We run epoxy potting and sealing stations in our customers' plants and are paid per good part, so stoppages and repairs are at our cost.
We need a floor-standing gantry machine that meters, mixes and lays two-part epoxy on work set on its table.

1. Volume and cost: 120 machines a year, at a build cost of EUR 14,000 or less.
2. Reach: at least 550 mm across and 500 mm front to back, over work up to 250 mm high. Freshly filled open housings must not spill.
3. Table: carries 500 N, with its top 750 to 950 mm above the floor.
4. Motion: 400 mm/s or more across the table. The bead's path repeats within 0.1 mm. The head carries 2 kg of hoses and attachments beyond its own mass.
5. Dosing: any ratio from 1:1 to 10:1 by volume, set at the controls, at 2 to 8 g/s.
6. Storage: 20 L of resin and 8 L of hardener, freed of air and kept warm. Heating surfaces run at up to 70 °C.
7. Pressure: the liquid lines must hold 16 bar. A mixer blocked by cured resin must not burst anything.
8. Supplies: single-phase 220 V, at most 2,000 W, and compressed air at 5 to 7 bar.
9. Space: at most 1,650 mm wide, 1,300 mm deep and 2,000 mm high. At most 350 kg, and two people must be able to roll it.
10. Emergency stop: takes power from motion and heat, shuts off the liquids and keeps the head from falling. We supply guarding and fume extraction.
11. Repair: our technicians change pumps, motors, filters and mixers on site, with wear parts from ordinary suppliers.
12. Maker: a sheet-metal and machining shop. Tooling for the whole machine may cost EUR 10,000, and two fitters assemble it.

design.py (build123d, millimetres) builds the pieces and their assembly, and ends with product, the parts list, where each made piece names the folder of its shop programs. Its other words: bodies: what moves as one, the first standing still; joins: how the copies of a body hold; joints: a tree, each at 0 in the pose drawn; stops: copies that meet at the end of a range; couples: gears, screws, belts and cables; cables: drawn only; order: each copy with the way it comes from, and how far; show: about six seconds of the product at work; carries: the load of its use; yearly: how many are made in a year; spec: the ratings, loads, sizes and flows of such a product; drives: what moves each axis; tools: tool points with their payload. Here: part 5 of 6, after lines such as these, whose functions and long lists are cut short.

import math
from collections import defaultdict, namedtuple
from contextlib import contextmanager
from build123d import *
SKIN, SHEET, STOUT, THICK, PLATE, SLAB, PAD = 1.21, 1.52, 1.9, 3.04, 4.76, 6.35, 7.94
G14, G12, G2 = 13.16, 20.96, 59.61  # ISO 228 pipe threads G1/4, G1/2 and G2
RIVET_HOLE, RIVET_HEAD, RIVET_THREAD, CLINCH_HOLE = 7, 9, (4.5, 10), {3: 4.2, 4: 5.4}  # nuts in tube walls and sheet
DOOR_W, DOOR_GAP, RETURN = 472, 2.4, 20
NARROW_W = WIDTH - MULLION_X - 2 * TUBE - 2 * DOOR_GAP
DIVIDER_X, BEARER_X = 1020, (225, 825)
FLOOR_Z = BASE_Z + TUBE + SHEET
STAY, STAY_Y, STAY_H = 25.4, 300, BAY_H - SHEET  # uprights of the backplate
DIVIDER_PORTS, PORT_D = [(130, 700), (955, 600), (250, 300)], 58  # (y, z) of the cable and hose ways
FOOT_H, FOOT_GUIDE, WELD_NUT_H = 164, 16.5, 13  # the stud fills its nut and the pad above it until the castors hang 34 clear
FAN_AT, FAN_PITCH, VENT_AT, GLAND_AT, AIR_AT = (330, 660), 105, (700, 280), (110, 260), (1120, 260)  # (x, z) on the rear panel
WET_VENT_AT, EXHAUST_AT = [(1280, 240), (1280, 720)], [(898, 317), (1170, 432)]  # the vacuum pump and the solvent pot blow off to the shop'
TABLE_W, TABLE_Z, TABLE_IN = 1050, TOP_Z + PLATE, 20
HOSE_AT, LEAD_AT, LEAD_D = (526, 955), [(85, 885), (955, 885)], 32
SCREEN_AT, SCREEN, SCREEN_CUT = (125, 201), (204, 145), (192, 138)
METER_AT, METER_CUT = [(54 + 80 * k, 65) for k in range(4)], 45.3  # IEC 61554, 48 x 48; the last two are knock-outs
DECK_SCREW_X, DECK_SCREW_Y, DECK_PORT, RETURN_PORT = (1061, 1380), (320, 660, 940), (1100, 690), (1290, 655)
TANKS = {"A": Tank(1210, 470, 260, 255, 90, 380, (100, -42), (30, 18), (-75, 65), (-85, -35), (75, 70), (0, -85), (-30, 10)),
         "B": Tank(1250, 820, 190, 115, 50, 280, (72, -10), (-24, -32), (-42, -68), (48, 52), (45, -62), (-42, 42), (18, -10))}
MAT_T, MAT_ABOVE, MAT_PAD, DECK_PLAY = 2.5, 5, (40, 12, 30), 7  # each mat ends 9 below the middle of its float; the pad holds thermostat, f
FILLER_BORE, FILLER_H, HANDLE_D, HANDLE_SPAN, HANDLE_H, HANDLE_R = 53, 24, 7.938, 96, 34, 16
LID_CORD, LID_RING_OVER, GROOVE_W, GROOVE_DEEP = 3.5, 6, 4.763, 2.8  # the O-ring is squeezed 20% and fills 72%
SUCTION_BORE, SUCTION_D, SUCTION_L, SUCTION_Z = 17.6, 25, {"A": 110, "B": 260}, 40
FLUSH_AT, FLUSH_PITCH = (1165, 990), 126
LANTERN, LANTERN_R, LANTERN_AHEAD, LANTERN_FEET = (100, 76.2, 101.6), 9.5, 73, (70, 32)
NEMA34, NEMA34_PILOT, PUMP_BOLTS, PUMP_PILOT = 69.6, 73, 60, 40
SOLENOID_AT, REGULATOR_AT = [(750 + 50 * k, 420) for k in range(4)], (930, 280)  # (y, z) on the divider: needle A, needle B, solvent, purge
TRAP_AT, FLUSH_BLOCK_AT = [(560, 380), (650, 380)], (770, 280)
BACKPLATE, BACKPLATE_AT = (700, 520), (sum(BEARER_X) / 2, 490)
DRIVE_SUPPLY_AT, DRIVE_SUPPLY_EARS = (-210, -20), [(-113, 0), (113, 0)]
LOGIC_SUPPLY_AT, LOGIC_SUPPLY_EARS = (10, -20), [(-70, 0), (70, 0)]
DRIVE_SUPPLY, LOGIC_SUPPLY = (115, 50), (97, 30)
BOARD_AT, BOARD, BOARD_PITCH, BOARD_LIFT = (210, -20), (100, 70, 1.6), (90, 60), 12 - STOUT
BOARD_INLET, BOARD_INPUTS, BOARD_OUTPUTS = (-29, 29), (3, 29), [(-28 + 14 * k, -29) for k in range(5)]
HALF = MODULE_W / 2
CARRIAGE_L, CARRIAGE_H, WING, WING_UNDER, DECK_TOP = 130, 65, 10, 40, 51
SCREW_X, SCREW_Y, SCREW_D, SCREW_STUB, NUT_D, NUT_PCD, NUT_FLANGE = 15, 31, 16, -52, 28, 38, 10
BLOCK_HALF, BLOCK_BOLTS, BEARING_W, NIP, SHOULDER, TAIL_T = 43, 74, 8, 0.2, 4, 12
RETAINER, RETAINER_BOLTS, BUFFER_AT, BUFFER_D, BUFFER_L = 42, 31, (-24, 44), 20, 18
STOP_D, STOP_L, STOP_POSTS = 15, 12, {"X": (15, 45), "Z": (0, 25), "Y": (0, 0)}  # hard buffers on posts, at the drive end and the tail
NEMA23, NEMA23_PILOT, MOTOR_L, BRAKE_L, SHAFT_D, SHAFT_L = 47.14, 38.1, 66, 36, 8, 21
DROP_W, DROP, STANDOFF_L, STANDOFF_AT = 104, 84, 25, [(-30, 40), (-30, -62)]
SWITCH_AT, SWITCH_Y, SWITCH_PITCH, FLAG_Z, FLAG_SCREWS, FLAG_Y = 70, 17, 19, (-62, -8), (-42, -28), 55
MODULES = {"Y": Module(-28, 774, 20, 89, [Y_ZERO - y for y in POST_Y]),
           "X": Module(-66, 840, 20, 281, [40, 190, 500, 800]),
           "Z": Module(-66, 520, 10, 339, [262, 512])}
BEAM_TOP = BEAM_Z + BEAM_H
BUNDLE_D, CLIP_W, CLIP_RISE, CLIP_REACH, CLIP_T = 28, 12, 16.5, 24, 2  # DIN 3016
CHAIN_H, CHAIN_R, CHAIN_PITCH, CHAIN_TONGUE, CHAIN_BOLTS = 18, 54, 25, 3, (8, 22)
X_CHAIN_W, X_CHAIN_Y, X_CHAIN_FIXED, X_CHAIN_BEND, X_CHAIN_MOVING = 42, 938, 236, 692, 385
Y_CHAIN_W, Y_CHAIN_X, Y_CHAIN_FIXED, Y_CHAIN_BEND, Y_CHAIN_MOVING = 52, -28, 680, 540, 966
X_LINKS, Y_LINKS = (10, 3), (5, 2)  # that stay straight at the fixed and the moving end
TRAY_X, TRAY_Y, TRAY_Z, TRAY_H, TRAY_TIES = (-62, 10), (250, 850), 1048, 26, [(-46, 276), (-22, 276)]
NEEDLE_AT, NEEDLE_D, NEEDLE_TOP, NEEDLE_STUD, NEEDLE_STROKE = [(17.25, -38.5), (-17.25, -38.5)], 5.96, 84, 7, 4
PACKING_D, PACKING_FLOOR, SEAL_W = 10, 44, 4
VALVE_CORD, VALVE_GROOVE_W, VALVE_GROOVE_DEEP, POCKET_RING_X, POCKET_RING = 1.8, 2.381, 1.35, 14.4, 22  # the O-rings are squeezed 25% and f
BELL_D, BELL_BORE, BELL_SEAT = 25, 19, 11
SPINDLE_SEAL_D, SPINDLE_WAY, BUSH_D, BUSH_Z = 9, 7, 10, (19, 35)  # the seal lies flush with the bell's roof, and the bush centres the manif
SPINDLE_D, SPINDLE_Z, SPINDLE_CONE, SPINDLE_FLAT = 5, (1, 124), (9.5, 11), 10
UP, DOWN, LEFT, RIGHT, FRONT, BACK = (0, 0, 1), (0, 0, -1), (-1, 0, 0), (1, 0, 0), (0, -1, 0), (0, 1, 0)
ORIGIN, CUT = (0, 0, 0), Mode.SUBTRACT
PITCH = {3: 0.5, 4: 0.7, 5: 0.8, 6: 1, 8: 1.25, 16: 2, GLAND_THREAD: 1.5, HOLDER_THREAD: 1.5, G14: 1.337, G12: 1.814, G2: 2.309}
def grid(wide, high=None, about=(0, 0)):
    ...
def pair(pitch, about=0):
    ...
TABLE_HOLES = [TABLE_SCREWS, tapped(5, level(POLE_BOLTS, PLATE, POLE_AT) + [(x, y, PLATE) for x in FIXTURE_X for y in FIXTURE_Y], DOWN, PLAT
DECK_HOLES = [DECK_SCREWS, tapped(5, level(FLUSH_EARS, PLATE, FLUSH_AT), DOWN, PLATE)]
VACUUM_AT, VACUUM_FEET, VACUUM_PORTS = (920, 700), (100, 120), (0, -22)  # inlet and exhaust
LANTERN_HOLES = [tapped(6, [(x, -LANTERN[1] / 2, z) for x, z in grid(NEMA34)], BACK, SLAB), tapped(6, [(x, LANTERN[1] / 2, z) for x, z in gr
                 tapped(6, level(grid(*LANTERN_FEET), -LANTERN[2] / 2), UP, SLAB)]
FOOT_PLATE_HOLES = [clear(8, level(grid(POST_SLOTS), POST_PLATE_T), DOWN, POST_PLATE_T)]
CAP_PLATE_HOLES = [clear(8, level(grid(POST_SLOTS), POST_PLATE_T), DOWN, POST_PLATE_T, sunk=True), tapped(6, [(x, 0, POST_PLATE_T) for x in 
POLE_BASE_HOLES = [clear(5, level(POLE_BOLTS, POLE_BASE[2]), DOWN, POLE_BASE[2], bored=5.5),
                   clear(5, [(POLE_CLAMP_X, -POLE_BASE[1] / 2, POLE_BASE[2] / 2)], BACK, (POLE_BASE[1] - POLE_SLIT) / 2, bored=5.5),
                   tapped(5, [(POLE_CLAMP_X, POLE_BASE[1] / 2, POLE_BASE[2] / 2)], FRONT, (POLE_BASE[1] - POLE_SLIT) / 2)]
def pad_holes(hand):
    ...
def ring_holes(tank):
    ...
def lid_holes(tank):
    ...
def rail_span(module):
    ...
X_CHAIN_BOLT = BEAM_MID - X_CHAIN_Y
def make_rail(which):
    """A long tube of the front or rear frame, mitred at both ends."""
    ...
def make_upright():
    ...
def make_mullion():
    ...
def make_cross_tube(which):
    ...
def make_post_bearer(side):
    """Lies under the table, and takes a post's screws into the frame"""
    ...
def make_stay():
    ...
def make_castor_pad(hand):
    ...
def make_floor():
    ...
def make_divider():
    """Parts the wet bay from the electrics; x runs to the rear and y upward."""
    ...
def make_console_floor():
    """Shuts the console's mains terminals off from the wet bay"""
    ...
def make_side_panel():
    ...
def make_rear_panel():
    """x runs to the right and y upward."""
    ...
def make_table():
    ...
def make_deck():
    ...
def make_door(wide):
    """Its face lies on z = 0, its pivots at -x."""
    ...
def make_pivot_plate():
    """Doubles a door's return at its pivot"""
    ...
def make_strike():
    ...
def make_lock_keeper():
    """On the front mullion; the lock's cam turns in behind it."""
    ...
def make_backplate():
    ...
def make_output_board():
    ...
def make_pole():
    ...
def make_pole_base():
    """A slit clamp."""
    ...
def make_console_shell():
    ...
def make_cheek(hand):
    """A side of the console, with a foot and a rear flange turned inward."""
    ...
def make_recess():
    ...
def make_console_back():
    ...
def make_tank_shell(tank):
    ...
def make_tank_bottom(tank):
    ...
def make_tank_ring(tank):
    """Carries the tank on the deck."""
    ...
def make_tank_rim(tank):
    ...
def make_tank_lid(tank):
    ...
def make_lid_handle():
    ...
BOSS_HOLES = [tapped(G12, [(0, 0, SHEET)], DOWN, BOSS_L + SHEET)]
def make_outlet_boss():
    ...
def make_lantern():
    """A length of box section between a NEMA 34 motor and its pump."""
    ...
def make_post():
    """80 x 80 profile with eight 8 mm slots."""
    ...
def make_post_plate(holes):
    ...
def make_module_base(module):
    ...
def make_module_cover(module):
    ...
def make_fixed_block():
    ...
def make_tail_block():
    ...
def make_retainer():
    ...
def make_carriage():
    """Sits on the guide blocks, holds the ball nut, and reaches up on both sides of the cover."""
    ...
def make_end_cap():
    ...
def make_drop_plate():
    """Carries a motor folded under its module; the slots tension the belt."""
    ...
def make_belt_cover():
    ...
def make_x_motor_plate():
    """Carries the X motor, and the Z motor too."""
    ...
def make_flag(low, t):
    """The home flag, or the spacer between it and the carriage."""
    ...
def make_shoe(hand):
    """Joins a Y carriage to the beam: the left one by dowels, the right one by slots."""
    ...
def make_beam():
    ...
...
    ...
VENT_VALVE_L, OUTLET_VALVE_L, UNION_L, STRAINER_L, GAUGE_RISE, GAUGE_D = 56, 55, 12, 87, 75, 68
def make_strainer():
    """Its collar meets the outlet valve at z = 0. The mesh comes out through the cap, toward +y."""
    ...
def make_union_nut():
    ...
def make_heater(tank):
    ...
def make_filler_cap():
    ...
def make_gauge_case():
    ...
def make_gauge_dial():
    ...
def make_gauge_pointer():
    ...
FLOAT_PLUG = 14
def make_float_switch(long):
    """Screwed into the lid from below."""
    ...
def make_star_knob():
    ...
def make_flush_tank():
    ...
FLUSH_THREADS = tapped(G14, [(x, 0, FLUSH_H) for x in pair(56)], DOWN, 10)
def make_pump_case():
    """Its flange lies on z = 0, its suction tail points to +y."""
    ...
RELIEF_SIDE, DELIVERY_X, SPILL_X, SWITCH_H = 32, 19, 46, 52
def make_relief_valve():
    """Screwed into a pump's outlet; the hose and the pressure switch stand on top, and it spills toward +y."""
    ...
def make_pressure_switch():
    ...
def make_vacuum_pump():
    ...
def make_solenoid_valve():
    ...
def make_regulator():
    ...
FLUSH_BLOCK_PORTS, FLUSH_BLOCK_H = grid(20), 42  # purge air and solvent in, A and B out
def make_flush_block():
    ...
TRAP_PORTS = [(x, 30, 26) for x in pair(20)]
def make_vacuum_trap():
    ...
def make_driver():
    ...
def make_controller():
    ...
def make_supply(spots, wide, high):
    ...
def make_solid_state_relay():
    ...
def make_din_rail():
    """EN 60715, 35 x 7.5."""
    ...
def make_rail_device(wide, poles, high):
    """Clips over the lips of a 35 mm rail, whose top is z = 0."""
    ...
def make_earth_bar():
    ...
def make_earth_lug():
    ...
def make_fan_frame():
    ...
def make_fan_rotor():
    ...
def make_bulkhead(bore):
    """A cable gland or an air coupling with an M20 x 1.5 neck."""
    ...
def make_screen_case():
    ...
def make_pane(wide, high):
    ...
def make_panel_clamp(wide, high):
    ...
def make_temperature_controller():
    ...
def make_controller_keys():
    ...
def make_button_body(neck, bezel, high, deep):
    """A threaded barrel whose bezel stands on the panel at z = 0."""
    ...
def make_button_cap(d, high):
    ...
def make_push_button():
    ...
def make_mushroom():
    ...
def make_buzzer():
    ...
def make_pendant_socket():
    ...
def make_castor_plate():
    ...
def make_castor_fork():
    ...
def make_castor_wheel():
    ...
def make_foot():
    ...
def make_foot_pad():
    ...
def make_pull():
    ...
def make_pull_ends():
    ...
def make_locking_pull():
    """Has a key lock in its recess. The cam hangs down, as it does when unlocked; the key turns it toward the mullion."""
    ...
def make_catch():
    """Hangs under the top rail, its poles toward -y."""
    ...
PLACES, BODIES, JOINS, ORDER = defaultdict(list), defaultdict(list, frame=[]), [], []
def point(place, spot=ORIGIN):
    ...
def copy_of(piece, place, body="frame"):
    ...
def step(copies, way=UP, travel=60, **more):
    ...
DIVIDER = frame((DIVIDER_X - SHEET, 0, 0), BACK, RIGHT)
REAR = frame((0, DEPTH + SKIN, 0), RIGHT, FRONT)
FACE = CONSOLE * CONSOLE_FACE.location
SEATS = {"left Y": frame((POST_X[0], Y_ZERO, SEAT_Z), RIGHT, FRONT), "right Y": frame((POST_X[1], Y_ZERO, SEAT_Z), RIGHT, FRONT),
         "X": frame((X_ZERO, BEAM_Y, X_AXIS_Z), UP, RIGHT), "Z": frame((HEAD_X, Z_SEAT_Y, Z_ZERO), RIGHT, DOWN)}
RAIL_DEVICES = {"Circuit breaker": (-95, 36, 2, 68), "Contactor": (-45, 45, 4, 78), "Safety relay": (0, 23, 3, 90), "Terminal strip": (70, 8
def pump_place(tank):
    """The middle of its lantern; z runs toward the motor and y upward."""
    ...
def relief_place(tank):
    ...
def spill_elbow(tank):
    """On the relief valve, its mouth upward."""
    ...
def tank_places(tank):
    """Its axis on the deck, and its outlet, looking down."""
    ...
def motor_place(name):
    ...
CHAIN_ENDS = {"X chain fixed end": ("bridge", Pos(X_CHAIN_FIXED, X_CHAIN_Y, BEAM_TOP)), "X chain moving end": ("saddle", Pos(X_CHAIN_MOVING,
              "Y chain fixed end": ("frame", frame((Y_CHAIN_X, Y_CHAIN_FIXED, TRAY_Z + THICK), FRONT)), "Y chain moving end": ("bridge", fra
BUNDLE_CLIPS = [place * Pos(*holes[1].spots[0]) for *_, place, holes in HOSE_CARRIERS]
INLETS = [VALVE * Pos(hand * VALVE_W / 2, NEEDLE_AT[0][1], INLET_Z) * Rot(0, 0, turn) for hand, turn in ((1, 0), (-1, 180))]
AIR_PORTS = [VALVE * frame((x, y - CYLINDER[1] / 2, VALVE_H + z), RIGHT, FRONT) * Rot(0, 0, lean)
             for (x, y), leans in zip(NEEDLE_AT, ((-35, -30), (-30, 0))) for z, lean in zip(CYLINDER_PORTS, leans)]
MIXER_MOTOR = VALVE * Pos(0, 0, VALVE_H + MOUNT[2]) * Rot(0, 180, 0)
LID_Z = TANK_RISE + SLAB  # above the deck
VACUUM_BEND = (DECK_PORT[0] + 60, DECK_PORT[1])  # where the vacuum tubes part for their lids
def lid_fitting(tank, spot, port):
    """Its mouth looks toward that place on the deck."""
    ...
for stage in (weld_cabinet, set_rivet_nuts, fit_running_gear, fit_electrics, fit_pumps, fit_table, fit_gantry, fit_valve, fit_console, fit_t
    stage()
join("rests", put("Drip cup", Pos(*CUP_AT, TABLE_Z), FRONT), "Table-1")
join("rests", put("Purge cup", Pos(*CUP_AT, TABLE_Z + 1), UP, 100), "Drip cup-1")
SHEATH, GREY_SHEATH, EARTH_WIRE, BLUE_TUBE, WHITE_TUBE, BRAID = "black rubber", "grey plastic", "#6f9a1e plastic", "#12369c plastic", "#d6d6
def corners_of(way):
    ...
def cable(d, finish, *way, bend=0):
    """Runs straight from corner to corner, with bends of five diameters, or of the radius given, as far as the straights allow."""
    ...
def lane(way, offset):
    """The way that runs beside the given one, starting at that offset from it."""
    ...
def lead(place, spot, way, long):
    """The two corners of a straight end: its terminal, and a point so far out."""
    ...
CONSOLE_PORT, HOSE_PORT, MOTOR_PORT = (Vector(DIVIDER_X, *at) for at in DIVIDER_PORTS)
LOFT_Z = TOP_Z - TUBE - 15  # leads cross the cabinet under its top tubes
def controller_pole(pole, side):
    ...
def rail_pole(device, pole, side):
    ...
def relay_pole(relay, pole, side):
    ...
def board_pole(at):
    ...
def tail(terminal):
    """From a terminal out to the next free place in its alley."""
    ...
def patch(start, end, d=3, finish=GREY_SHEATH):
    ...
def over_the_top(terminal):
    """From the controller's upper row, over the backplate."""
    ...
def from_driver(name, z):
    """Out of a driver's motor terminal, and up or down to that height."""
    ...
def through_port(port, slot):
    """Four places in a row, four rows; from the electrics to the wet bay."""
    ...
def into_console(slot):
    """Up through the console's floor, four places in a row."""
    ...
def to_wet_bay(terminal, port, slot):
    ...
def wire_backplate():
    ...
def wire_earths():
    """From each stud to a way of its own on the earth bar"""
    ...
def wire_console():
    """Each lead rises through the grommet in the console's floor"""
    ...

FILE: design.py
def wire_wet_bay():
    """Pumps, heaters, switches, vacuum, return lines and air"""
    for k, (name, tank) in enumerate(TANKS.items()):
        pump, (deck, _) = pump_place(tank), tank_places(tank)
        back = lead(pump, (0, 25, LANTERN[1] / 2 + 118), UP, 45)
        round_a = [(1110, MOTOR_PORT.Y, 300), (1110, back[1][1], 300)] * k
        cable(7, SHEATH, *from_driver(f"pump {name}", 420 - 10 * k), (BEARER_X[1] + 60, 165, 420 - 10 * k), *through_port(MOTOR_PORT, 4 + k), *round_a, *reversed(back))
        switch = lead(relief_place(tank), (SPILL_X, 0, RELIEF_SIDE / 2 + SWITCH_H), UP, 30)
        cable(4, SHEATH, *to_wet_bay(controller_pole(18 + k, -1), MOTOR_PORT, 6 + k), *[(1125, 300, 320), (1125, 600, 330)] * k, *reversed(switch))
        mat, probe = (lead(deck, (x, -tank.d / 2 - MAT_PAD[1] + 4, MAT_ABOVE + tank.heated - MAT_PAD[2] - tank.sunk), DOWN, 45) for x in pair(20))
        down = [(DIVIDER_X + 70, MOTOR_PORT.Y + 60, 500), (DIVIDER_X + 70, 620, 520)] * k
        cable(5, SHEATH, *to_wet_bay(relay_pole(k, 1, 1), MOTOR_PORT, 9 + k), *down, (*mat[1][:2], 520), *reversed(mat))
        patch(rail_pole("Contactor", 3, 1), relay_pole(k, 0, 1), 4)
        patch(controller_pole(3 + 2 * k, -1), relay_pole(k, 0, -1))
        beside_a = [(DIVIDER_X + 25, 330, 750), (DIVIDER_X + 25, 600, 750)] * k
        cable(3, BRAID, *lead(FACE, (METER_AT[k][0] + 16, METER_AT[k][1] - 14, -70), DOWN, 25), *reversed(into_console(17 + k)), *beside_a,
              Vector(probe[1]) + Vector(0, -40, 0), *reversed(probe))
        x, y = DECK_PORT[0] - 7, DECK_PORT[1] + 8 * k - 4
        top, above = lead(deck, (*tank.level, LID_Z + FLOAT_PLUG), UP, 12)
        under_handle = [point(deck, (*tank.handle, LID_Z + 10)), point(deck, (-tank.d / 2, -20, LID_Z + 10))] * k
        cable(4, SHEATH, *to_wet_bay(controller_pole(16 + k, -1), CONSOLE_PORT, 14 + k), (DIVIDER_X + 25, 330, 720 + 6 * k), (DIVIDER_X + 25, 600, 720 + 6 * k),
              (x, y, 720), (x, y, above[2]), *reversed(under_handle), above, top)
        mouth, x = point(lid_fitting(tank, tank.vacuum, VACUUM_BEND), (0, 15, 11)), DECK_PORT[0]
        inlet, outlet = (lead(DIVIDER * Pos(*TRAP_AT[k], SHEET), spot, BACK, 110) for spot in TRAP_PORTS)
        cable(6, BLUE_TUBE, *inlet, (x, y, 660), (x, y, mouth[2]), (VACUUM_BEND[0], y, mouth[2]), mouth)
        way = through_port(HOSE_PORT, 13 + k)
        cable(6, BLUE_TUBE, *lead(Pos(*VACUUM_AT, FLOOR_Z), (6 * k - 3, 85, 135), BACK, 60), (VACUUM_AT[0], way[0].Y, way[0].Z), *way, *reversed(outlet))
        mouth, x, y = point(lid_fitting(tank, tank.spill, RETURN_PORT), (0, 15, 13)), RETURN_PORT[0], RETURN_PORT[1] + 12 * k - 6
        cable(10, WHITE_TUBE, *lead(spill_elbow(tank), (0, 15, 13), BACK, 170), (x, y, 540), (x, y, mouth[2]), mouth)
    exhausts = lead(Pos(*VACUUM_AT, FLOOR_Z), (VACUUM_PORTS[1], 85, 135), BACK, 60), solenoid_port(2, 2, 100)
    for start, at in zip(exhausts, EXHAUST_AT):
        cable(6, WHITE_TUBE, *start, *reversed(lead(REAR, (*at, 10), UP, 40)))
    cable(6, BLUE_TUBE, *solenoid_port(3, 1, 90), *reversed(flush_block_port(0, 90)))
    cable(6, WHITE_TUBE, *from_flush_tank(1), *reversed(flush_block_port(1, 110)))
    for k, (y, z) in enumerate(SOLENOID_AT):
        coil = lead(DIVIDER, (y, z + 42, SHEET + 52), UP, 25 + 5 * k)
        cable(3, SHEATH, *to_wet_bay(board_pole(BOARD_OUTPUTS[1 + k]), MOTOR_PORT, k), (coil[1][0], 360, coil[1][2]), *reversed(coil))
        feed = lead(DIVIDER, (REGULATOR_AT[0] - 34, REGULATOR_AT[1], SHEET + 26), LEFT, 40)
        port = solenoid_port(k, 0, 40)
        cable(6, BLUE_TUBE, *feed, (port[1][0], *feed[1][1:]), *reversed(port))
    inlet = lead(DIVIDER, (REGULATOR_AT[0] + 34, REGULATOR_AT[1], SHEET + 26), RIGHT, 26)
    cable(8, BLUE_TUBE, *lead(REAR, (*AIR_AT, 10), UP, 26), *reversed(inlet))
    cable(6, BLUE_TUBE, *from_flush_tank(0), *reversed(solenoid_port(2, 1, 50)))


def solenoid_port(valve, port, long):
    y, z = SOLENOID_AT[valve]
    return lead(DIVIDER, (y, z - 28 + 20 * port, SHEET + 46), UP, long)


def flush_block_port(port, long):
    return lead(DIVIDER * Pos(*FLUSH_BLOCK_AT, SHEET), (*FLUSH_BLOCK_PORTS[port], FLUSH_BLOCK_H), UP, long)


def from_flush_tank(port):
    x, y = DECK_PORT[0] + 7, DECK_PORT[1] + 4 - 8 * port
    mouth, out = lead(Pos(*FLUSH_AT, TABLE_Z) * Pos(*FLUSH_THREADS.spots[port]), (0, -15, 11), FRONT, 30)
    return [mouth, out, (x + 8 * port, 880, mouth[2] + 8), (x, y, mouth[2] + 8), (x, y, 560)]


# The hoses hang in a loop under the table, which pays out the 300 that the bridge's travel takes, and slide through its grommet.
# In one sleeve they are clipped to the shelf behind the beam, roll along it in a second loop, and are clipped again to the stay on the head.
BEAM_CLIP, HEAD_CLIP = (Vector(point(clip, (0, -CLIP_REACH, CLIP_RISE))) for clip in BUNDLE_CLIPS)
RISER = [(DIVIDER_X + 45, HOSE_PORT.Y, HOSE_PORT.Z - 5), (780, HOSE_PORT.Y, HOSE_PORT.Z - 5), (740, HOSE_PORT.Y, 290), (*HOSE_AT, 290), (*HOSE_AT, 960), (524, 961, 1015), (522, 967, 1070)]
SLEEVE = [(520, 973, 1125), "bridge", BEAM_CLIP + Vector(70, 0, 0), BEAM_CLIP + Vector(7, 0, 0), (12, BEAM_CLIP.Y, BEAM_CLIP.Z), "saddle", (12, 850, 1356), (132, 814, 1388), (192, 796, 1404),
          "head", HEAD_CLIP + Vector(-35, 0, 0), HEAD_CLIP + Vector(10, 0, 0)]
TIES = (5, 6, 12)  # the corners where the bundle is tied


def lay_hoses():
    def bundle(d, finish, start, offset, *end):
        cable(d, finish, *start, *lane(RISER + SLEEVE, (0, *offset)), *end, bend=85)

    cable(BUNDLE_D, SHEATH, *SLEEVE, bend=85)
    corners = corners_of(RISER + SLEEVE)
    for (body, at), (_, ahead) in (corners[k:k + 2] for k in TIES):
        step([copy_of("Cable tie", Plane(at, Vector(BACK).cross(ahead - at), ahead - at).location, body)], in_place="tied")
    arches = [[(350, 735, 1472), (453, 726, 1350)], [(345, 740, 1445), (358, 732, 1385), (333, 726, 1315)]]
    for k, (tank, inlet, arch) in enumerate(zip(TANKS.values(), INLETS, arches)):
        outlet = lead(relief_place(tank), (DELIVERY_X, 0, RELIEF_SIDE / 2 + HOSE_END_L), UP, 70)
        start = [*outlet, (outlet[1][0] + 45, HOSE_PORT.Y, 540)]
        bundle(9, BRAID, start, (9 * k - 4.5, 0), *arch, point(inlet, (TEE_BRANCH, 0, PORT_RISE + CHECK_L + HOSE_END_L)))
    arches = [[(375, 720, 1492), (480, 670, 1385), (458, 685, 1285)], [(368, 728, 1484), (472, 682, 1385), (455, 692, 1305)],
              [(350, 730, 1474), (408, 664, 1440), (396, 660, 1320), (396, 699, 1257)], [(345, 738, 1466), (400, 676, 1434), (390, 678, 1335), (376, 699, 1290)]]
    for k, (port, arch, offset) in enumerate(zip(AIR_PORTS, arches, grid(6.4, 15))):
        start = solenoid_port(k // 2, 1 + k % 2, 75 - 15 * (k % 2))
        bundle(6, BLUE_TUBE, [*start, (start[1][0], HOSE_PORT.Y, HOSE_PORT.Z - 15)], offset, *arch, point(port, (0, 15, 11)))
    starts = [[*port, (port[1][0], HOSE_PORT.Y, HOSE_PORT.Z - 20)] for port in (flush_block_port(2, 125), flush_block_port(3, 135))]  # solvent, then air, through both sides
    arches = [[(360, 738, 1494), (468, 726, 1405), (492, 726, 1290), (483, 726, 1245)], [(335, 745, 1440), (368, 726, 1385), (303, 726, 1280)]]
    for start, inlet, arch, side in zip(starts, INLETS, arches, (-1, 1)):
        bundle(6, WHITE_TUBE, start, (8.9 * side, -6.1), *arch, point(inlet, (TEE_L + ELBOW_REACH, 0, PORT_RISE + FLUSH_CHECK_L)))


def chain_way(axis, links, bend):
    """The middle line of a drag chain's rolling length, and the mouths of its two ends."""
    (fixed, low), (moving, high) = CHAIN_ENDS[f"{axis} chain fixed end"], CHAIN_ENDS[f"{axis} chain moving end"]
    along = lambda place, x: Vector(point(place, (x, 0, CHAIN_H / 2 + 0.5)))
    turn = along(low, bend + CHAIN_R)
    climb = [along(high, 170)] * (axis == "Y")
    rolling = [fixed, along(low, links[0] * CHAIN_PITCH), moving, turn, turn + Vector(0, 0, 2 * CHAIN_R), *climb, along(high, links[1] * CHAIN_PITCH)]
    return rolling, [fixed, along(low, -40), *rolling, along(high, -35)]


def wire_gantry():
    y_rolling, y_chain = chain_way("Y", Y_LINKS, Y_CHAIN_FIXED - Y_CHAIN_BEND)
    x_rolling, x_chain = chain_way("X", X_LINKS, X_CHAIN_BEND - X_CHAIN_FIXED)
    for share in (-0.5, -0.25, 0, 0.25, 0.5):
        cable(CHAIN_H, "#2c2c30 plastic", *lane(y_rolling, (share * (Y_CHAIN_W - CHAIN_H), 0, 0)), bend=2 * CHAIN_R)
    for share in (-0.5, 0, 0.5):
        cable(CHAIN_H, "black plastic", *lane(x_rolling, (0, share * (X_CHAIN_W - CHAIN_H), 0)), bend=CHAIN_R)

    def motor_lead(name):
        way = from_driver(name, LOFT_Z)
        return [*way, (way[-1][0], STAY_Y + 80, LOFT_Z)]

    def riser(side, dx, dy):
        x, y = LEAD_AT[side]
        return [(x + dx, y + dy, LOFT_Z), (x + dx, y + dy, TABLE_Z + 70)]

    def home(name, long=20):
        return lead(SEATS[name], (HALF + 8, SWITCH_Y - 12, SWITCH_AT), FRONT, long)[::-1]

    def plug(name):
        return lead(motor_place(name), (34, 0, -MOTOR_L - 15), DOWN, 32)[::-1]

    def to_bridge(start, spot, across):
        x = Y_CHAIN_X + across
        return [*start, *riser(0, *spot), (x, TRAY_Y[1] + 45, 1000), (x, TRAY_Y[1] + 45, y_chain[1].Z), *lane(y_chain, (across, 0, 0)),
                (x, Y_CHAIN_MOVING + 68, y_chain[-1].Z), (x, Y_CHAIN_MOVING + 68, BEAM_TOP - 10)]

    def to_saddle(start, spot, across, aside):
        return [*to_bridge(start, spot, across), (40, X_CHAIN_Y + 12 + aside, x_chain[1].Z), (150, X_CHAIN_Y + 12 + aside, x_chain[1].Z), *lane(x_chain, (0, aside, 0))]

    for side, name in enumerate(("left Y", "right Y")):
        end = plug(name)
        cable(7, SHEATH, *motor_lead(name), *riser(side, 0, 8), (*end[0][:2], 1010), *end)
        end = home(name, 70)
        cable(3, SHEATH, *over_the_top(controller_pole(4 * side, 1)), *riser(side, 8, 6), (LEAD_AT[side][0] + 4, LEAD_AT[side][1], 1000), *end, bend=60)
    cable(7, SHEATH, *to_bridge(motor_lead("X"), (-8, 3), -16), (-30, 975, BEAM_TOP), *reversed(lead(motor_place("X"), (35, -8, -MOTOR_L), FRONT, 30)))
    cable(3, SHEATH, *to_bridge(over_the_top(controller_pole(1, 1)), (-8, -4), -9), (40, 975, x_chain[1].Z), *home("X", 40))
    end = lead(motor_place("Z"), (-35, -8, -MOTOR_L - BRAKE_L), FRONT, 45)[::-1]
    cable(7, SHEATH, *to_saddle(motor_lead("Z"), (0, 0), 15, 14), (292, 950, x_chain[-1].Z), (305, 930, 1483), *end)
    brake = lead(motor_place("Z"), (-20, -20, -MOTOR_L - BRAKE_L / 2), (-0.707, -0.707, 0), 25)
    start = tail(board_pole(BOARD_OUTPUTS[0]))
    start += [(BEARER_X[1] + 80, start[1].Y - 25, start[1].Z), (BEARER_X[1] + 80, STAY_Y + 80, start[1].Z + 50), (BACKPLATE_AT[0], 600, LOFT_Z)]
    cable(4, SHEATH, *to_saddle(start, (-2, -8), 2, 3.4), (305, 941, x_chain[-1].Z), (328, 900, 1522), (345, 890, 1600), *reversed(brake))
    cable(3, SHEATH, *to_saddle(over_the_top(controller_pole(2, 1)), (4, -8), -3, -0.3), (315, 938, x_chain[-1].Z), (336, 880, 1560), (324, 872, 1614), (340, 872, 1655),
          (420, 872, 1640), *home("Z", 16), bend=40)
    socket = lead(MIXER_MOTOR, (-27, 0, -45), LEFT, 50)
    cable(5, SHEATH, *to_saddle(motor_lead("mixer"), (8, -2), 8, 8), (280, 946, x_chain[-1].Z), (290, 880, 1410), (328, 840, 1400), "head", (322, 826, 1315), (320, 774, 1315), (370, 778, 1368), (455, 780, 1364),
          *reversed(socket), bend=40)


for stage in (wire_backplate, wire_earths, wire_console, wire_wet_bay, lay_hoses, wire_gantry):
    stage()


# ---------------------------------------------------------------- parts list
STEEL, DC01, STAINLESS = "mild steel S235", "steel DC01", "stainless steel 304"
ALLOY, EXTRUDED, SOFT_ALLOY = "aluminium 6061-T6", "aluminium 6063-T6", "aluminium 5052-H32"
GREY, SILVER, BLACK = "#c6c6c3 paint", "anodised aluminium", "#1b1b1d satin black"
AXIS_MOTOR = "closed-loop stepper motor NEMA 23, 1.5 N m, 4 A, shaft 8 x 21 with flat, with 1000 line encoder"
Z_MOTOR = "closed-loop stepper motor NEMA 23, 1.5 N m, 4 A, shaft 8 x 21 with flat, with 1000 line encoder and 24 V spring brake 1.5 N m"
PUMP_MOTOR = "stepper motor NEMA 34, 86 x 118, 8.5 N m, 5 A"
MIXER_STEPPER = "stepper motor NEMA 17, 42 x 50, 0.55 N m, 2 A"
PUMP_A, PUMP_B = "metering gear pump 6 cc a turn", "metering gear pump 2.4 cc a turn"
THRUST_BEARING = "angular contact ball bearing 7001, 12 x 28 x 8"
AIR_CYLINDER = "thin air cylinder, bore 20, stroke 5, double acting with a 15 N retracting spring, inside thread M4"
DRYER = "desiccant breather column G1/4"
STRAINER = "stainless Y strainer with screwed cap, union nut G1/2 and hose tail 18"
GAUGE = "vacuum gauge 63, -1 to 0 bar, G1/4 below"
FLUSH_TANK = "stainless solvent pressure pot 2 L with relief valve"
FAN = "axial fan 120 x 120 x 25, 24 V 3 W"
TOUCH_SCREEN = "7 inch touch screen 24 V 6 W, with panel clamp"
THERMOSTAT = "panel temperature controller 48 x 48, 220 V, 12 V output for SSR, with panel clamp"
PUSH_BUTTON = "metal panel push button switch 19 mm, momentary, 24 V"
STOP_BUTTON = "emergency stop switch with metal bezel, for a 22 hole, mushroom head 31, two NC contacts"
POWER_BUTTON = "latching power push button switch 22 mm, 220 V 10 A"
X_DRAG_CHAIN, Y_DRAG_CHAIN = (f"cable drag chain {CHAIN_H} x {wide}, bend radius {CHAIN_R}, with end brackets" for wide in (X_CHAIN_W, Y_CHAIN_W))
CASTOR = "swivel castor with brake, 100 x 32 nylon, 122 high, 150 kg"
LEVELLING_FOOT = "steel levelling foot M16 x 120, base 78, rubber pad"
DOOR_PULL = "snap-in recessed door pull 42 x 113"
LOCKING_PULL = "snap-in recessed door pull 42 x 113 with key cam lock, straight cam 45, with two keys"


def male(d, start, end, pitch=None, at=ORIGIN, way=UP):
    return {"male": True, "d": d, "pitch": pitch or PITCH[d], "from": list(Vector(at) + Vector(way) * start), "to": list(Vector(at) + Vector(way) * end)}


def female(*sizes, **where):
    return {**male(*sizes, **where), "male": False}


def threads_of(patterns):
    return [female(h.thread, 0, h.threaded, at=spot, way=h.way) for h in patterns if h.thread for spot in h.spots]


def made(folder, material, finish, holes=(), threads=()):
    return {"folder": folder, "material": material, "finish": finish, "threads": [*threads_of(holes), *threads]}


def bought(name, material, finish, grams, *threads, **more):
    return {"bought": name, "material": material, "finish": finish, "grams": grams, "threads": list(threads), **more}


def rail_name(module):
    start, end = rail_span(module)
    return f"profile rail and carriage 15, standard, {end - start} long, 11.4 kN"


def screw_name(module):
    return f"ball screw and nut {SCREW_D} x {module.lead}, thread {module.tail} long"


def stop_post(long):
    return bought(f"male-female hexagon standoff M4 x {long} + 8, 7 across flats, steel", "steel", "zinc steel", round(long / 3), male(4, -8, 0), female(4, long - 7, long))


def copies(piece, shape):
    return [place * shape for place in PLACES[piece]]


if __name__ == "__main__":
    assembly = Compound(children=[
        *copies("Top front rail", make_rail("top front")),  # Top front rail
        *copies("Bottom front rail", make_rail("bottom front")),  # Bottom front rail
        *copies("Top rear rail", make_rail("top rear")),  # Top rear rail
        *copies("Bottom rear rail", make_rail("bottom rear")),  # Bottom rear rail
        *copies("Upright", make_upright()),  # Upright
        *copies("Mullion", make_mullion()),  # Mullion
        *copies("Cross tube", make_cross_tube("plain")),  # Cross tube
        *copies("Left top tube", make_cross_tube("left")),  # Left top tube
        *copies("Middle top tube", make_cross_tube("middle")),  # Middle top tube
        *copies("Right top tube", make_cross_tube("right")),  # Right top tube
        *copies("Left post bearer", make_post_bearer("Left")),  # Left post bearer
        *copies("Right post bearer", make_post_bearer("Right")),  # Right post bearer
        *copies("Backplate stay", make_stay()),  # Backplate stay
        *copies("Left castor pad", make_castor_pad(1)),  # Left castor pad
        *copies("Right castor pad", make_castor_pad(-1)),  # Right castor pad
        *copies("Floor", make_floor()),  # Floor
        *copies("Divider", make_divider()),  # Divider
        *copies("Console floor", make_console_floor()),  # Console floor
        *copies("Side panel", make_side_panel()),  # Side panel
        *copies("Rear panel", make_rear_panel()),  # Rear panel
        *copies("Table", make_table()),  # Table
        *copies("Tank deck", make_deck()),  # Tank deck
        *copies("Wide door", make_door(DOOR_W)),  # Wide door
        *copies("Narrow door", make_door(NARROW_W)),  # Narrow door
        *copies("Door pivot plate", make_pivot_plate()),  # Door pivot plate
        *copies("Door strike", make_strike()),  # Door strike
        *copies("Lock keeper", make_lock_keeper()),  # Lock keeper
        *copies("Backplate", make_backplate()),  # Backplate
        *copies("Output board", make_output_board()),  # Output board
        *copies("Hose pole", make_pole()),  # Hose pole
        *copies("Pole base", make_pole_base()),  # Pole base
        *copies("Console shell", make_console_shell()),  # Console shell
        *copies("Left console cheek", make_cheek(1)),  # Left console cheek
        *copies("Right console cheek", make_cheek(-1)),  # Right console cheek
        *copies("Console recess", make_recess()),  # Console recess
        *copies("Console back", make_console_back()),  # Console back
        *copies("Tank A shell", make_tank_shell(TANKS["A"])),  # Tank A shell
        *copies("Tank A bottom", make_tank_bottom(TANKS["A"])),  # Tank A bottom
        *copies("Tank A ring", make_tank_ring(TANKS["A"])),  # Tank A ring
        *copies("Tank A rim", make_tank_rim(TANKS["A"])),  # Tank A rim
        *copies("Tank A lid", make_tank_lid(TANKS["A"])),  # Tank A lid
        *copies("Tank B shell", make_tank_shell(TANKS["B"])),  # Tank B shell
        *copies("Tank B bottom", make_tank_bottom(TANKS["B"])),  # Tank B bottom
        *copies("Tank B ring", make_tank_ring(TANKS["B"])),  # Tank B ring
        *copies("Tank B rim", make_tank_rim(TANKS["B"])),  # Tank B rim
        *copies("Tank B lid", make_tank_lid(TANKS["B"])),  # Tank B lid
        *copies("Outlet boss", make_outlet_boss()),  # Outlet boss
        *copies("Lid handle", make_lid_handle()),  # Lid handle
        *copies("Pump lantern", make_lantern()),  # Pump lantern
        *copies("Post", make_post()),  # Post
        *copies("Post foot plate", make_post_plate(FOOT_PLATE_HOLES)),  # Post foot plate
        *copies("Post cap plate", make_post_plate(CAP_PLATE_HOLES)),  # Post cap plate
        *copies("Y module base", make_module_base(MODULES["Y"])),  # Y module base
        *copies("Y module cover", make_module_cover(MODULES["Y"])),  # Y module cover
        *copies("X module base", make_module_base(MODULES["X"])),  # X module base
        *copies("X module cover", make_module_cover(MODULES["X"])),  # X module cover
        *copies("Z module base", make_module_base(MODULES["Z"])),  # Z module base
        *copies("Z module cover", make_module_cover(MODULES["Z"])),  # Z module cover
        *copies("Fixed bearing block", make_fixed_block()),  # Fixed bearing block
        *copies("Tail bearing block", make_tail_block()),  # Tail bearing block
        *copies("Bearing retainer", make_retainer()),  # Bearing retainer
        *copies("Carriage", make_carriage()),  # Carriage
        *copies("End cap", make_end_cap()),  # End cap
        *copies("Motor drop plate", make_drop_plate()),  # Motor drop plate
        *copies("Belt cover", make_belt_cover()),  # Belt cover
        *copies("X motor plate", make_x_motor_plate()),  # X motor plate
        *copies("Home flag", make_flag(SWITCH_Y + 10, STOUT)),  # Home flag
        *copies("Flag spacer", make_flag(WING_UNDER + 1, PAD)),  # Flag spacer
        *copies("Left bridge shoe", make_shoe(1)),  # Left bridge shoe
        *copies("Right bridge shoe", make_shoe(-1)),  # Right bridge shoe
        *copies("Beam", make_beam()),  # Beam
        *copies("Saddle plate", make_saddle_plate()),  # Saddle plate
        *copies("Head plate", make_head_plate()),  # Head plate
        *copies("Chain tray", make_tray()),  # Chain tray
        *copies("X chain bracket", make_x_chain_bracket()),  # X chain bracket
        *copies("Y chain bracket", make_y_chain_bracket()),  # Y chain bracket
        *copies("Hose shelf", make_hose_shelf()),  # Hose shelf
        *copies("Hose stay", make_hose_stay()),  # Hose stay
        *copies("Valve body", make_valve_body()),  # Valve body
        *copies("Manifold", make_manifold()),  # Manifold
        *copies("Mixer motor mount", make_mixer_mount()),  # Mixer motor mount
        *copies("Valve needle", make_needle()),  # Valve needle
        *copies("Needle gland", make_gland()),  # Needle gland
        *copies("Valve seat", make_seat()),  # Valve seat
        *copies("Mixer holder", make_mixer_holder()),  # Mixer holder
        *copies("Mixer spindle", make_mixer_spindle()),  # Mixer spindle
        *copies("Y guide rail", make_guide_rail(MODULES["Y"])),  # Y guide rail
        *copies("Y guide block", make_guide_block()),  # Y guide block
        *copies("Y ball screw", make_ball_screw(MODULES["Y"])),  # Y ball screw
        *copies("Y ball nut", make_ball_nut()),  # Y ball nut
        *copies("X guide rail", make_guide_rail(MODULES["X"])),  # X guide rail
        *copies("X guide block", make_guide_block()),  # X guide block
        *copies("X ball screw", make_ball_screw(MODULES["X"])),  # X ball screw
        *copies("X ball nut", make_ball_nut()),  # X ball nut
        *copies("Z guide rail", make_guide_rail(MODULES["Z"])),  # Z guide rail
        *copies("Z guide block", make_guide_block()),  # Z guide block
        *copies("Z ball screw", make_ball_screw(MODULES["Z"])),  # Z ball screw
        *copies("Z ball nut", make_ball_nut()),  # Z ball nut
        *copies("Thrust bearing outer ring", make_sleeve(17.7, 28, BEARING_W)),  # Thrust bearing outer ring
        *copies("Thrust bearing inner ring", make_sleeve(12, 17.1, BEARING_W)),  # Thrust bearing inner ring
        *copies("Tail bearing outer ring", make_sleeve(15.7, 26, BEARING_W)),  # Tail bearing outer ring
        *copies("Tail bearing inner ring", make_sleeve(10, 15.1, BEARING_W)),  # Tail bearing inner ring
        *copies("Bearing lock nut", make_bearing_nut()),  # Bearing lock nut
        *copies("Circlip", make_circlip()),  # Circlip
        *copies("Buffer", make_buffer(BUFFER_D, BUFFER_L)),  # Buffer
        *copies("Hard buffer", make_buffer(STOP_D, STOP_L)),  # Hard buffer
        *copies("Stop post 15", make_standoff(4, 15)),  # Stop post 15
        *copies("Stop post 25", make_standoff(4, 25)),  # Stop post 25
        *copies("Stop post 45", make_standoff(4, 45)),  # Stop post 45
        *copies("Axis motor", make_motor_case(56.4, MOTOR_L, NEMA23, 5.1, NEMA23_PILOT, SHAFT_D, 5)),  # Axis motor
        *copies("Axis motor shaft", make_shaft(SHAFT_D, SHAFT_L)),  # Axis motor shaft
        *copies("Axis motor encoder", make_motor_cap(18, True)),  # Axis motor encoder
        *copies("Z motor", make_motor_case(56.4, MOTOR_L, NEMA23, 5.1, NEMA23_PILOT, SHAFT_D, 5)),  # Z motor
        *copies("Z motor shaft", make_shaft(SHAFT_D, SHAFT_L)),  # Z motor shaft
        *copies("Z motor encoder", make_motor_cap(18, True)),  # Z motor encoder
        *copies("Z motor brake", make_motor_cap(BRAKE_L, False)),  # Z motor brake
        *copies("Timing pulley", make_pulley()),  # Timing pulley
        *copies("Timing belt", make_belt()),  # Timing belt
        *copies("X coupling", make_coupling(X_COUPLING)),  # X coupling
        *copies("Pump coupling", make_coupling(PUMP_COUPLING)),  # Pump coupling
        *copies("Mixer coupling", make_coupling(MIXER_COUPLING)),  # Mixer coupling
        *copies("X chain fixed end", make_chain_end(X_CHAIN_W, X_LINKS[0], X_CHAIN_BOLT)),  # X chain fixed end
        *copies("X chain moving end", make_chain_end(X_CHAIN_W, X_LINKS[1], X_CHAIN_BOLT)),  # X chain moving end
        *copies("Y chain fixed end", make_chain_end(Y_CHAIN_W, Y_LINKS[0], 0)),  # Y chain fixed end
        *copies("Y chain moving end", make_chain_end(Y_CHAIN_W, Y_LINKS[1], 0)),  # Y chain moving end
        *copies("Home switch", make_home_switch()),  # Home switch
        *copies("Air cylinder barrel", make_cylinder_barrel()),  # Air cylinder barrel
        *copies("Air cylinder piston", make_cylinder_piston()),  # Air cylinder piston
        *copies("Air elbow", make_push_in_elbow(5, 4, 6)),  # Air elbow
        *copies("Vacuum elbow", make_push_in_elbow(G14, 6, 6)),  # Vacuum elbow
        *copies("Return elbow", make_push_in_elbow(G14, 6, 10)),  # Return elbow
        *copies("Needle seal", make_lip_seal(NEEDLE_D, PACKING_D)),  # Needle seal
        *copies("Spindle seal", make_lip_seal(SPINDLE_D, SPINDLE_SEAL_D + 0.04)),  # Spindle seal
        *copies("Spindle bush", make_sleeve(SPINDLE_D + 0.05, BUSH_D + 0.035, BUSH_Z[1] - BUSH_Z[0])),  # Spindle bush
        *copies("Mixer motor stator", make_mixer_motor_stator()),  # Mixer motor stator
        *copies("Mixer motor end bells", make_mixer_motor_bells()),  # Mixer motor end bells
        *copies("Mixer motor shaft", make_shaft(SPINDLE_D, 24)),  # Mixer motor shaft
        *copies("Mixer tube", make_mixer_tube()),  # Mixer tube
        *copies("Mixer rotor", make_mixer_rotor()),  # Mixer rotor
        *copies("Inlet tee", make_tee()),  # Inlet tee
        *copies("Flush elbow", make_elbow()),  # Flush elbow
        *copies("Check valve", make_check_valve()),  # Check valve
        *copies("Flush check valve", make_flush_check_valve()),  # Flush check valve
        *copies("Hose end", make_hose_end()),  # Hose end
        *copies("Drip cup", make_cup()),  # Drip cup
        *copies("Purge cup", make_purge_cup()),  # Purge cup
        *copies("Dryer caps", make_dryer_caps()),  # Dryer caps
        *copies("Dryer column", make_sleeve(6, 50, 160)),  # Dryer column
        *copies("Dryer nipple", make_dryer_nipple()),  # Dryer nipple
        *copies("Vent valve", make_ball_valve(G14, 20, VENT_VALVE_L)),  # Vent valve
        *copies("Vacuum valve", make_vacuum_valve()),  # Vacuum valve
        *copies("Filler neck", make_sleeve(FILLER_BORE, G2, FILLER_H)),  # Filler neck
        *copies("Filler cap", make_filler_cap()),  # Filler cap
        *copies("Outlet valve", make_ball_valve(G12, 27, OUTLET_VALVE_L, UNION_L)),  # Outlet valve
        *copies("Strainer", make_strainer()),  # Strainer
        *copies("Strainer nut", make_union_nut()),  # Strainer nut
        *copies("Gauge case", make_gauge_case()),  # Gauge case
        *copies("Gauge dial", make_gauge_dial()),  # Gauge dial
        *copies("Gauge pointer", make_gauge_pointer()),  # Gauge pointer
        *copies("Tank A float switch", make_float_switch(TANKS["A"].stem)),  # Tank A float switch
        *copies("Tank A heater", make_heater(TANKS["A"])),  # Tank A heater
        *copies("Tank B float switch", make_float_switch(TANKS["B"].stem)),  # Tank B float switch
        *copies("Tank B heater", make_heater(TANKS["B"])),  # Tank B heater
        *copies("Star knob", make_star_knob()),  # Star knob
        *copies("Flush tank", make_flush_tank()),  # Flush tank
        *copies("Flush tank relief knob", make_button_cap(20, 20)),  # Flush tank relief knob
        *copies("Pump A", make_pump_case()),  # Pump A
        *copies("Pump A shaft", make_shaft(14, 37, keyed=True)),  # Pump A shaft
        *copies("Pump B", make_pump_case()),  # Pump B
        *copies("Pump B shaft", make_shaft(14, 37, keyed=True)),  # Pump B shaft
        *copies("Pump motor", make_motor_case(86, 118, NEMA34, 6.6, NEMA34_PILOT, 14, 10)),  # Pump motor
        *copies("Pump motor shaft", make_shaft(14, 37, keyed=True)),  # Pump motor shaft
        *copies("Relief valve", make_relief_valve()),  # Relief valve
        *copies("Pressure switch", make_pressure_switch()),  # Pressure switch
        *copies("Vacuum pump", make_vacuum_pump()),  # Vacuum pump
        *copies("Needle solenoid valve", make_solenoid_valve()),  # Needle solenoid valve
        *copies("Flush solenoid valve", make_solenoid_valve()),  # Flush solenoid valve
        *copies("Filter regulator", make_regulator()),  # Filter regulator
        *copies("Flush block", make_flush_block()),  # Flush block
        *copies("Vacuum trap", make_vacuum_trap()),  # Vacuum trap
        *copies("Stepper driver", make_driver()),  # Stepper driver
        *copies("Motion controller", make_controller()),  # Motion controller

        *copies("Drive supply", make_supply(DRIVE_SUPPLY_EARS, *DRIVE_SUPPLY)),  # Drive supply
        *copies("Logic supply", make_supply(LOGIC_SUPPLY_EARS, *LOGIC_SUPPLY)),  # Logic supply
        *copies("Solid state relay", make_solid_state_relay()),  # Solid state relay
        *copies("DIN rail", make_din_rail()),  # DIN rail
        *copies("Circuit breaker", make_rail_device(*RAIL_DEVICES["Circuit breaker"][1:])),  # Circuit breaker
        *copies("Contactor", make_rail_device(*RAIL_DEVICES["Contactor"][1:])),  # Contactor
        *copies("Safety relay", make_rail_device(*RAIL_DEVICES["Safety relay"][1:])),  # Safety relay
        *copies("Terminal strip", make_rail_device(*RAIL_DEVICES["Terminal strip"][1:])),  # Terminal strip
        *copies("Earth bar", make_earth_bar()),  # Earth bar
        *copies("Toothed lock washer", make_toothed_washer()),  # Toothed lock washer
        *copies("Earth lug", make_earth_lug()),  # Earth lug
        *copies("Fan frame", make_fan_frame()),  # Fan frame
        *copies("Fan rotor", make_fan_rotor()),  # Fan rotor
        *copies("Mains gland", make_bulkhead(9)),  # Mains gland
        *copies("Air inlet", make_bulkhead(8)),  # Air inlet
        *copies("Exhaust outlet", make_bulkhead(6)),  # Exhaust outlet
        *copies("Lock nut M20", make_nut(20, 24, 3)),  # Lock nut M20
        *copies("Panel nut M19", make_nut(19, 22, 2.5)),  # Panel nut M19
        *copies("Panel nut M22", make_nut(22, 26, 3)),  # Panel nut M22
        *copies("Touch screen case", make_screen_case()),  # Touch screen case
        *copies("Touch screen glass", make_pane(156, 90)),  # Touch screen glass
        *copies("Touch screen clamp", make_panel_clamp(SCREEN_CUT[0] - 1, SCREEN_CUT[1] - 1)),  # Touch screen clamp
        *copies("Temperature controller case", make_temperature_controller()),  # Temperature controller case
        *copies("Temperature controller window", make_pane(40, 26)),  # Temperature controller window
        *copies("Temperature controller keys", make_controller_keys()),  # Temperature controller keys
        *copies("Temperature controller clamp", make_panel_clamp(44.4, 44.4)),  # Temperature controller clamp
        *copies("Push button", make_push_button()),  # Push button
        *copies("Emergency stop body", make_button_body(22, 29, 8, 42)),  # Emergency stop body
        *copies("Emergency stop button", make_mushroom()),  # Emergency stop button
        *copies("Power button body", make_button_body(22, 30, 10, 42)),  # Power button body
        *copies("Power button cap", make_button_cap(23, 11)),  # Power button cap
        *copies("Buzzer", make_buzzer()),  # Buzzer
        *copies("Pendant socket", make_pendant_socket()),  # Pendant socket
        *copies("Castor plate", make_castor_plate()),  # Castor plate
        *copies("Castor fork", make_castor_fork()),  # Castor fork
        *copies("Castor wheel", make_castor_wheel()),  # Castor wheel
        *copies("Levelling foot", make_foot()),  # Levelling foot
        *copies("Levelling foot pad", make_foot_pad()),  # Levelling foot pad
        *copies("Door pull", make_pull()),  # Door pull
        *copies("Door pull ends", make_pull_ends()),  # Door pull ends
        *copies("Locking door pull", make_locking_pull()),  # Locking door pull
        *copies("Locking door pull ends", make_pull_ends()),  # Locking door pull ends
        *copies("Magnetic catch", make_catch()),  # Magnetic catch
        *copies("Pivot screw", make_pivot_screw()),  # Pivot screw
        *copies("Pivot washer", make_sleeve(6.2, 12, DOOR_GAP)),  # Pivot washer
        *copies("Hose grommet", make_grommet(PORT_D, PLATE)),  # Hose grommet
        *copies("Lead grommet", make_grommet(LEAD_D, PLATE)),  # Lead grommet
        *copies("Divider grommet", make_grommet(PORT_D, SHEET)),  # Divider grommet
        *copies("Slot nut", make_slot_nut()),  # Slot nut
        *copies("Cover standoff", make_standoff(3, STANDOFF_L)),  # Cover standoff
        *copies("Board standoff", make_sleeve(3, CLINCH_HOLE[3], BOARD_LIFT + STOUT)),  # Board standoff
        *copies("Dowel pin", make_dowel()),  # Dowel pin
        *copies("Nut M4", make_nut(4, 7, 3.2)),  # Nut M4
        *copies("Nut M3", make_nut(3, 5.5, 2.4)),  # Nut M3
        *copies("Nut M16", make_nut(16, 24, 14.8)),  # Nut M16
        *copies("Weld nut M16", make_nut(16, 24, WELD_NUT_H)),  # Weld nut M16
        *copies("Tapping screw", make_tapping_screw(4.2, 8, 3.4)),  # Tapping screw
        *copies("Catch screw", make_tapping_screw(2.9, 5.5, 2.3)),  # Catch screw
        *copies("Clinch nut M3", make_clinch_nut(3, 6.3, 1.5)),  # Clinch nut M3
        *copies("Clinch nut M4", make_clinch_nut(4, 7.9, 2)),  # Clinch nut M4
        *copies("Rivet nut", make_rivet_nut()),  # Rivet nut
        *copies("Earth stud", make_earth_stud()),  # Earth stud
        *copies("Shaft key", make_key()),  # Shaft key
        *copies("Hose clip", make_hose_clip()),  # Hose clip
        *copies("Bundle clip", make_bundle_clip()),  # Bundle clip
        *copies("Cable tie", make_cable_tie()),  # Cable tie
        *copies("Pocket O-ring", make_o_ring(POCKET_RING, VALVE_CORD)),  # Pocket O-ring
        *copies("Bell O-ring", make_o_ring(BELL_BORE, VALVE_CORD)),  # Bell O-ring
        *copies("Tank A O-ring", make_o_ring(TANKS["A"].d + LID_RING_OVER, LID_CORD)),  # Tank A O-ring
        *copies("Suction hose A", make_sleeve(SUCTION_BORE, SUCTION_D, SUCTION_L["A"])),  # Suction hose A
        *copies("Tank B O-ring", make_o_ring(TANKS["B"].d + LID_RING_OVER, LID_CORD)),  # Tank B O-ring
        *copies("Suction hose B", make_sleeve(SUCTION_BORE, SUCTION_D, SUCTION_L["B"])),  # Suction hose B
        *copies("Button screw M3x6 with thread lock", make_screw("Button", 3, 6)),  # Button screw M3x6 with thread lock
        *copies("Button screw M3x8", make_screw("Button", 3, 8)),  # Button screw M3x8
        *copies("Button screw M3x16", make_screw("Button", 3, 16)),  # Button screw M3x16
        *copies("Button screw M4x8 with nylon patch", make_screw("Button", 4, 8)),  # Button screw M4x8 with nylon patch
        *copies("Button screw M4x8 with thread lock", make_screw("Button", 4, 8)),  # Button screw M4x8 with thread lock
        *copies("Button screw M4x10", make_screw("Button", 4, 10)),  # Button screw M4x10
        *copies("Button screw M4x12", make_screw("Button", 4, 12)),  # Button screw M4x12
        *copies("Button screw M5x10 with thread lock", make_screw("Button", 5, 10)),  # Button screw M5x10 with thread lock
        *copies("Button screw M5x12", make_screw("Button", 5, 12)),  # Button screw M5x12
        *copies("Button screw M5x20", make_screw("Button", 5, 20)),  # Button screw M5x20
        *copies("Button screw M6x8 with thread lock", make_screw("Button", 6, 8)),  # Button screw M6x8 with thread lock
        *copies("Button screw M6x16", make_screw("Button", 6, 16)),  # Button screw M6x16
        *copies("Cap screw M3x12", make_screw("Cap", 3, 12)),  # Cap screw M3x12
        *copies("Cap screw M3x16", make_screw("Cap", 3, 16)),  # Cap screw M3x16
        *copies("Cap screw M4x12", make_screw("Cap", 4, 12)),  # Cap screw M4x12
        *copies("Cap screw M4x16", make_screw("Cap", 4, 16)),  # Cap screw M4x16
        *copies("Cap screw M4x25", make_screw("Cap", 4, 25)),  # Cap screw M4x25
        *copies("Cap screw M4x60", make_screw("Cap", 4, 60)),  # Cap screw M4x60
        *copies("Cap screw M4x80", make_screw("Cap", 4, 80)),  # Cap screw M4x80
        *copies("Cap screw M5x16", make_screw("Cap", 5, 16)),  # Cap screw M5x16
        *copies("Cap screw M5x20", make_screw("Cap", 5, 20)),  # Cap screw M5x20
        *copies("Cap screw M5x25", make_screw("Cap", 5, 25)),  # Cap screw M5x25
        *copies("Cap screw M6x12", make_screw("Cap", 6, 12)),  # Cap screw M6x12
        *copies("Cap screw M6x16", make_screw("Cap", 6, 16)),  # Cap screw M6x16
        *copies("Cap screw M8x40", make_screw("Cap", 8, 40)),  # Cap screw M8x40
        *copies("Countersunk screw M5x16", make_screw("Countersunk", 5, 16)),  # Countersunk screw M5x16
        *copies("Countersunk screw M6x16", make_screw("Countersunk", 6, 16)),  # Countersunk screw M6x16
        *copies("Countersunk screw M6x20", make_screw("Countersunk", 6, 20)),  # Countersunk screw M6x20
        *copies("Countersunk screw M8x30", make_screw("Countersunk", 8, 30)),  # Countersunk screw M8x30
        *copies("Hexagon screw M8x10", make_screw("Hexagon", 8, 10)),  # Hexagon screw M8x10
        *copies("Set screw M4x6 with thread lock", make_screw("Set", 4, 6)),  # Set screw M4x6 with thread lock
        *copies("Set screw M6x16", make_screw("Set", 6, 16)),  # Set screw M6x16
    ])

DISPENSE = {"needle A": NEEDLE_STROKE, "needle B": NEEDLE_STROKE}
SHUT = {"needle A": 0, "needle B": 0}
BEAD = [(380, -520), (380, -160), (-100, -160), (-100, -520)]

product = {
    "name": "Two-part epoxy resin dispensing gantry robot",
    "yearly": 120,
    "pieces": {
        "Top front rail": made("top_front_rail", STEEL, GREY),
        "Bottom front rail": made("bottom_front_rail", STEEL, GREY),
        "Top rear rail": made("top_rear_rail", STEEL, GREY),
        "Bottom rear rail": made("bottom_rear_rail", STEEL, GREY),
        "Upright": made("upright", STEEL, GREY),
        "Mullion": made("mullion", STEEL, GREY),
        "Cross tube": made("cross_tube", STEEL, GREY),
        "Left top tube": made("left_top_tube", STEEL, GREY),
        "Middle top tube": made("middle_top_tube", STEEL, GREY),
        "Right top tube": made("right_top_tube", STEEL, GREY),
        "Left post bearer": made("left_post_bearer", STEEL, GREY),
        "Right post bearer": made("right_post_bearer", STEEL, GREY),
        "Backplate stay": made("backplate_stay", STEEL, GREY),
        "Left castor pad": made("left_castor_pad", STEEL, GREY, pad_holes(1)),
        "Right castor pad": made("right_castor_pad", STEEL, GREY, pad_holes(-1)),
        "Floor": made("floor", DC01, GREY),
        "Divider": made("divider", DC01, GREY),
        "Console floor": made("console_floor", DC01, GREY),
        "Side panel": made("side_panel", DC01, GREY),
        "Rear panel": made("rear_panel", DC01, GREY),
        "Table": made("table", STEEL, GREY, TABLE_HOLES),
        "Tank deck": made("tank_deck", STEEL, GREY, DECK_HOLES),
        "Wide door": made("wide_door", DC01, GREY),
        "Narrow door": made("narrow_door", DC01, GREY),
        "Door pivot plate": made("door_pivot_plate", STEEL, GREY),
        "Door strike": made("door_strike", DC01, GREY),
        "Lock keeper": made("lock_keeper", STEEL, GREY),
        "Backplate": made("backplate", "galvanised steel DX51D", "zinc steel"),
        "Output board": made("output_board", "FR4", "green"),
        "Hose pole": made("hose_pole", STAINLESS, "stainless steel"),
        "Pole base": made("pole_base", ALLOY, SILVER, POLE_BASE_HOLES),
        "Console shell": made("console_shell", DC01, GREY),
        "Left console cheek": made("left_console_cheek", DC01, GREY),
        "Right console cheek": made("right_console_cheek", DC01, GREY),
        "Console recess": made("console_recess", DC01, GREY),
        "Console back": made("console_back", DC01, GREY),
        "Tank A shell": made("tank_a_shell", STAINLESS, "stainless steel"),
        "Tank A bottom": made("tank_a_bottom", STAINLESS, "stainless steel"),
        "Tank A ring": made("tank_a_ring", STAINLESS, "stainless steel", ring_holes(TANKS["A"])),
        "Tank A rim": made("tank_a_rim", STAINLESS, "stainless steel", ring_holes(TANKS["A"])),
        "Tank A lid": made("tank_a_lid", STAINLESS, "stainless steel", lid_holes(TANKS["A"])),
        "Tank B shell": made("tank_b_shell", STAINLESS, "stainless steel"),
        "Tank B bottom": made("tank_b_bottom", STAINLESS, "stainless steel"),
        "Tank B ring": made("tank_b_ring", STAINLESS, "stainless steel", ring_holes(TANKS["B"])),
        "Tank B rim": made("tank_b_rim", STAINLESS, "stainless steel", ring_holes(TANKS["B"])),
        "Tank B lid": made("tank_b_lid", STAINLESS, "stainless steel", lid_holes(TANKS["B"])),
        "Outlet boss": made("outlet_boss", STAINLESS, "stainless steel", BOSS_HOLES),
        "Lid handle": made("lid_handle", STAINLESS, "stainless steel"),
        "Pump lantern": made("pump_lantern", STEEL, "zinc steel", LANTERN_HOLES),
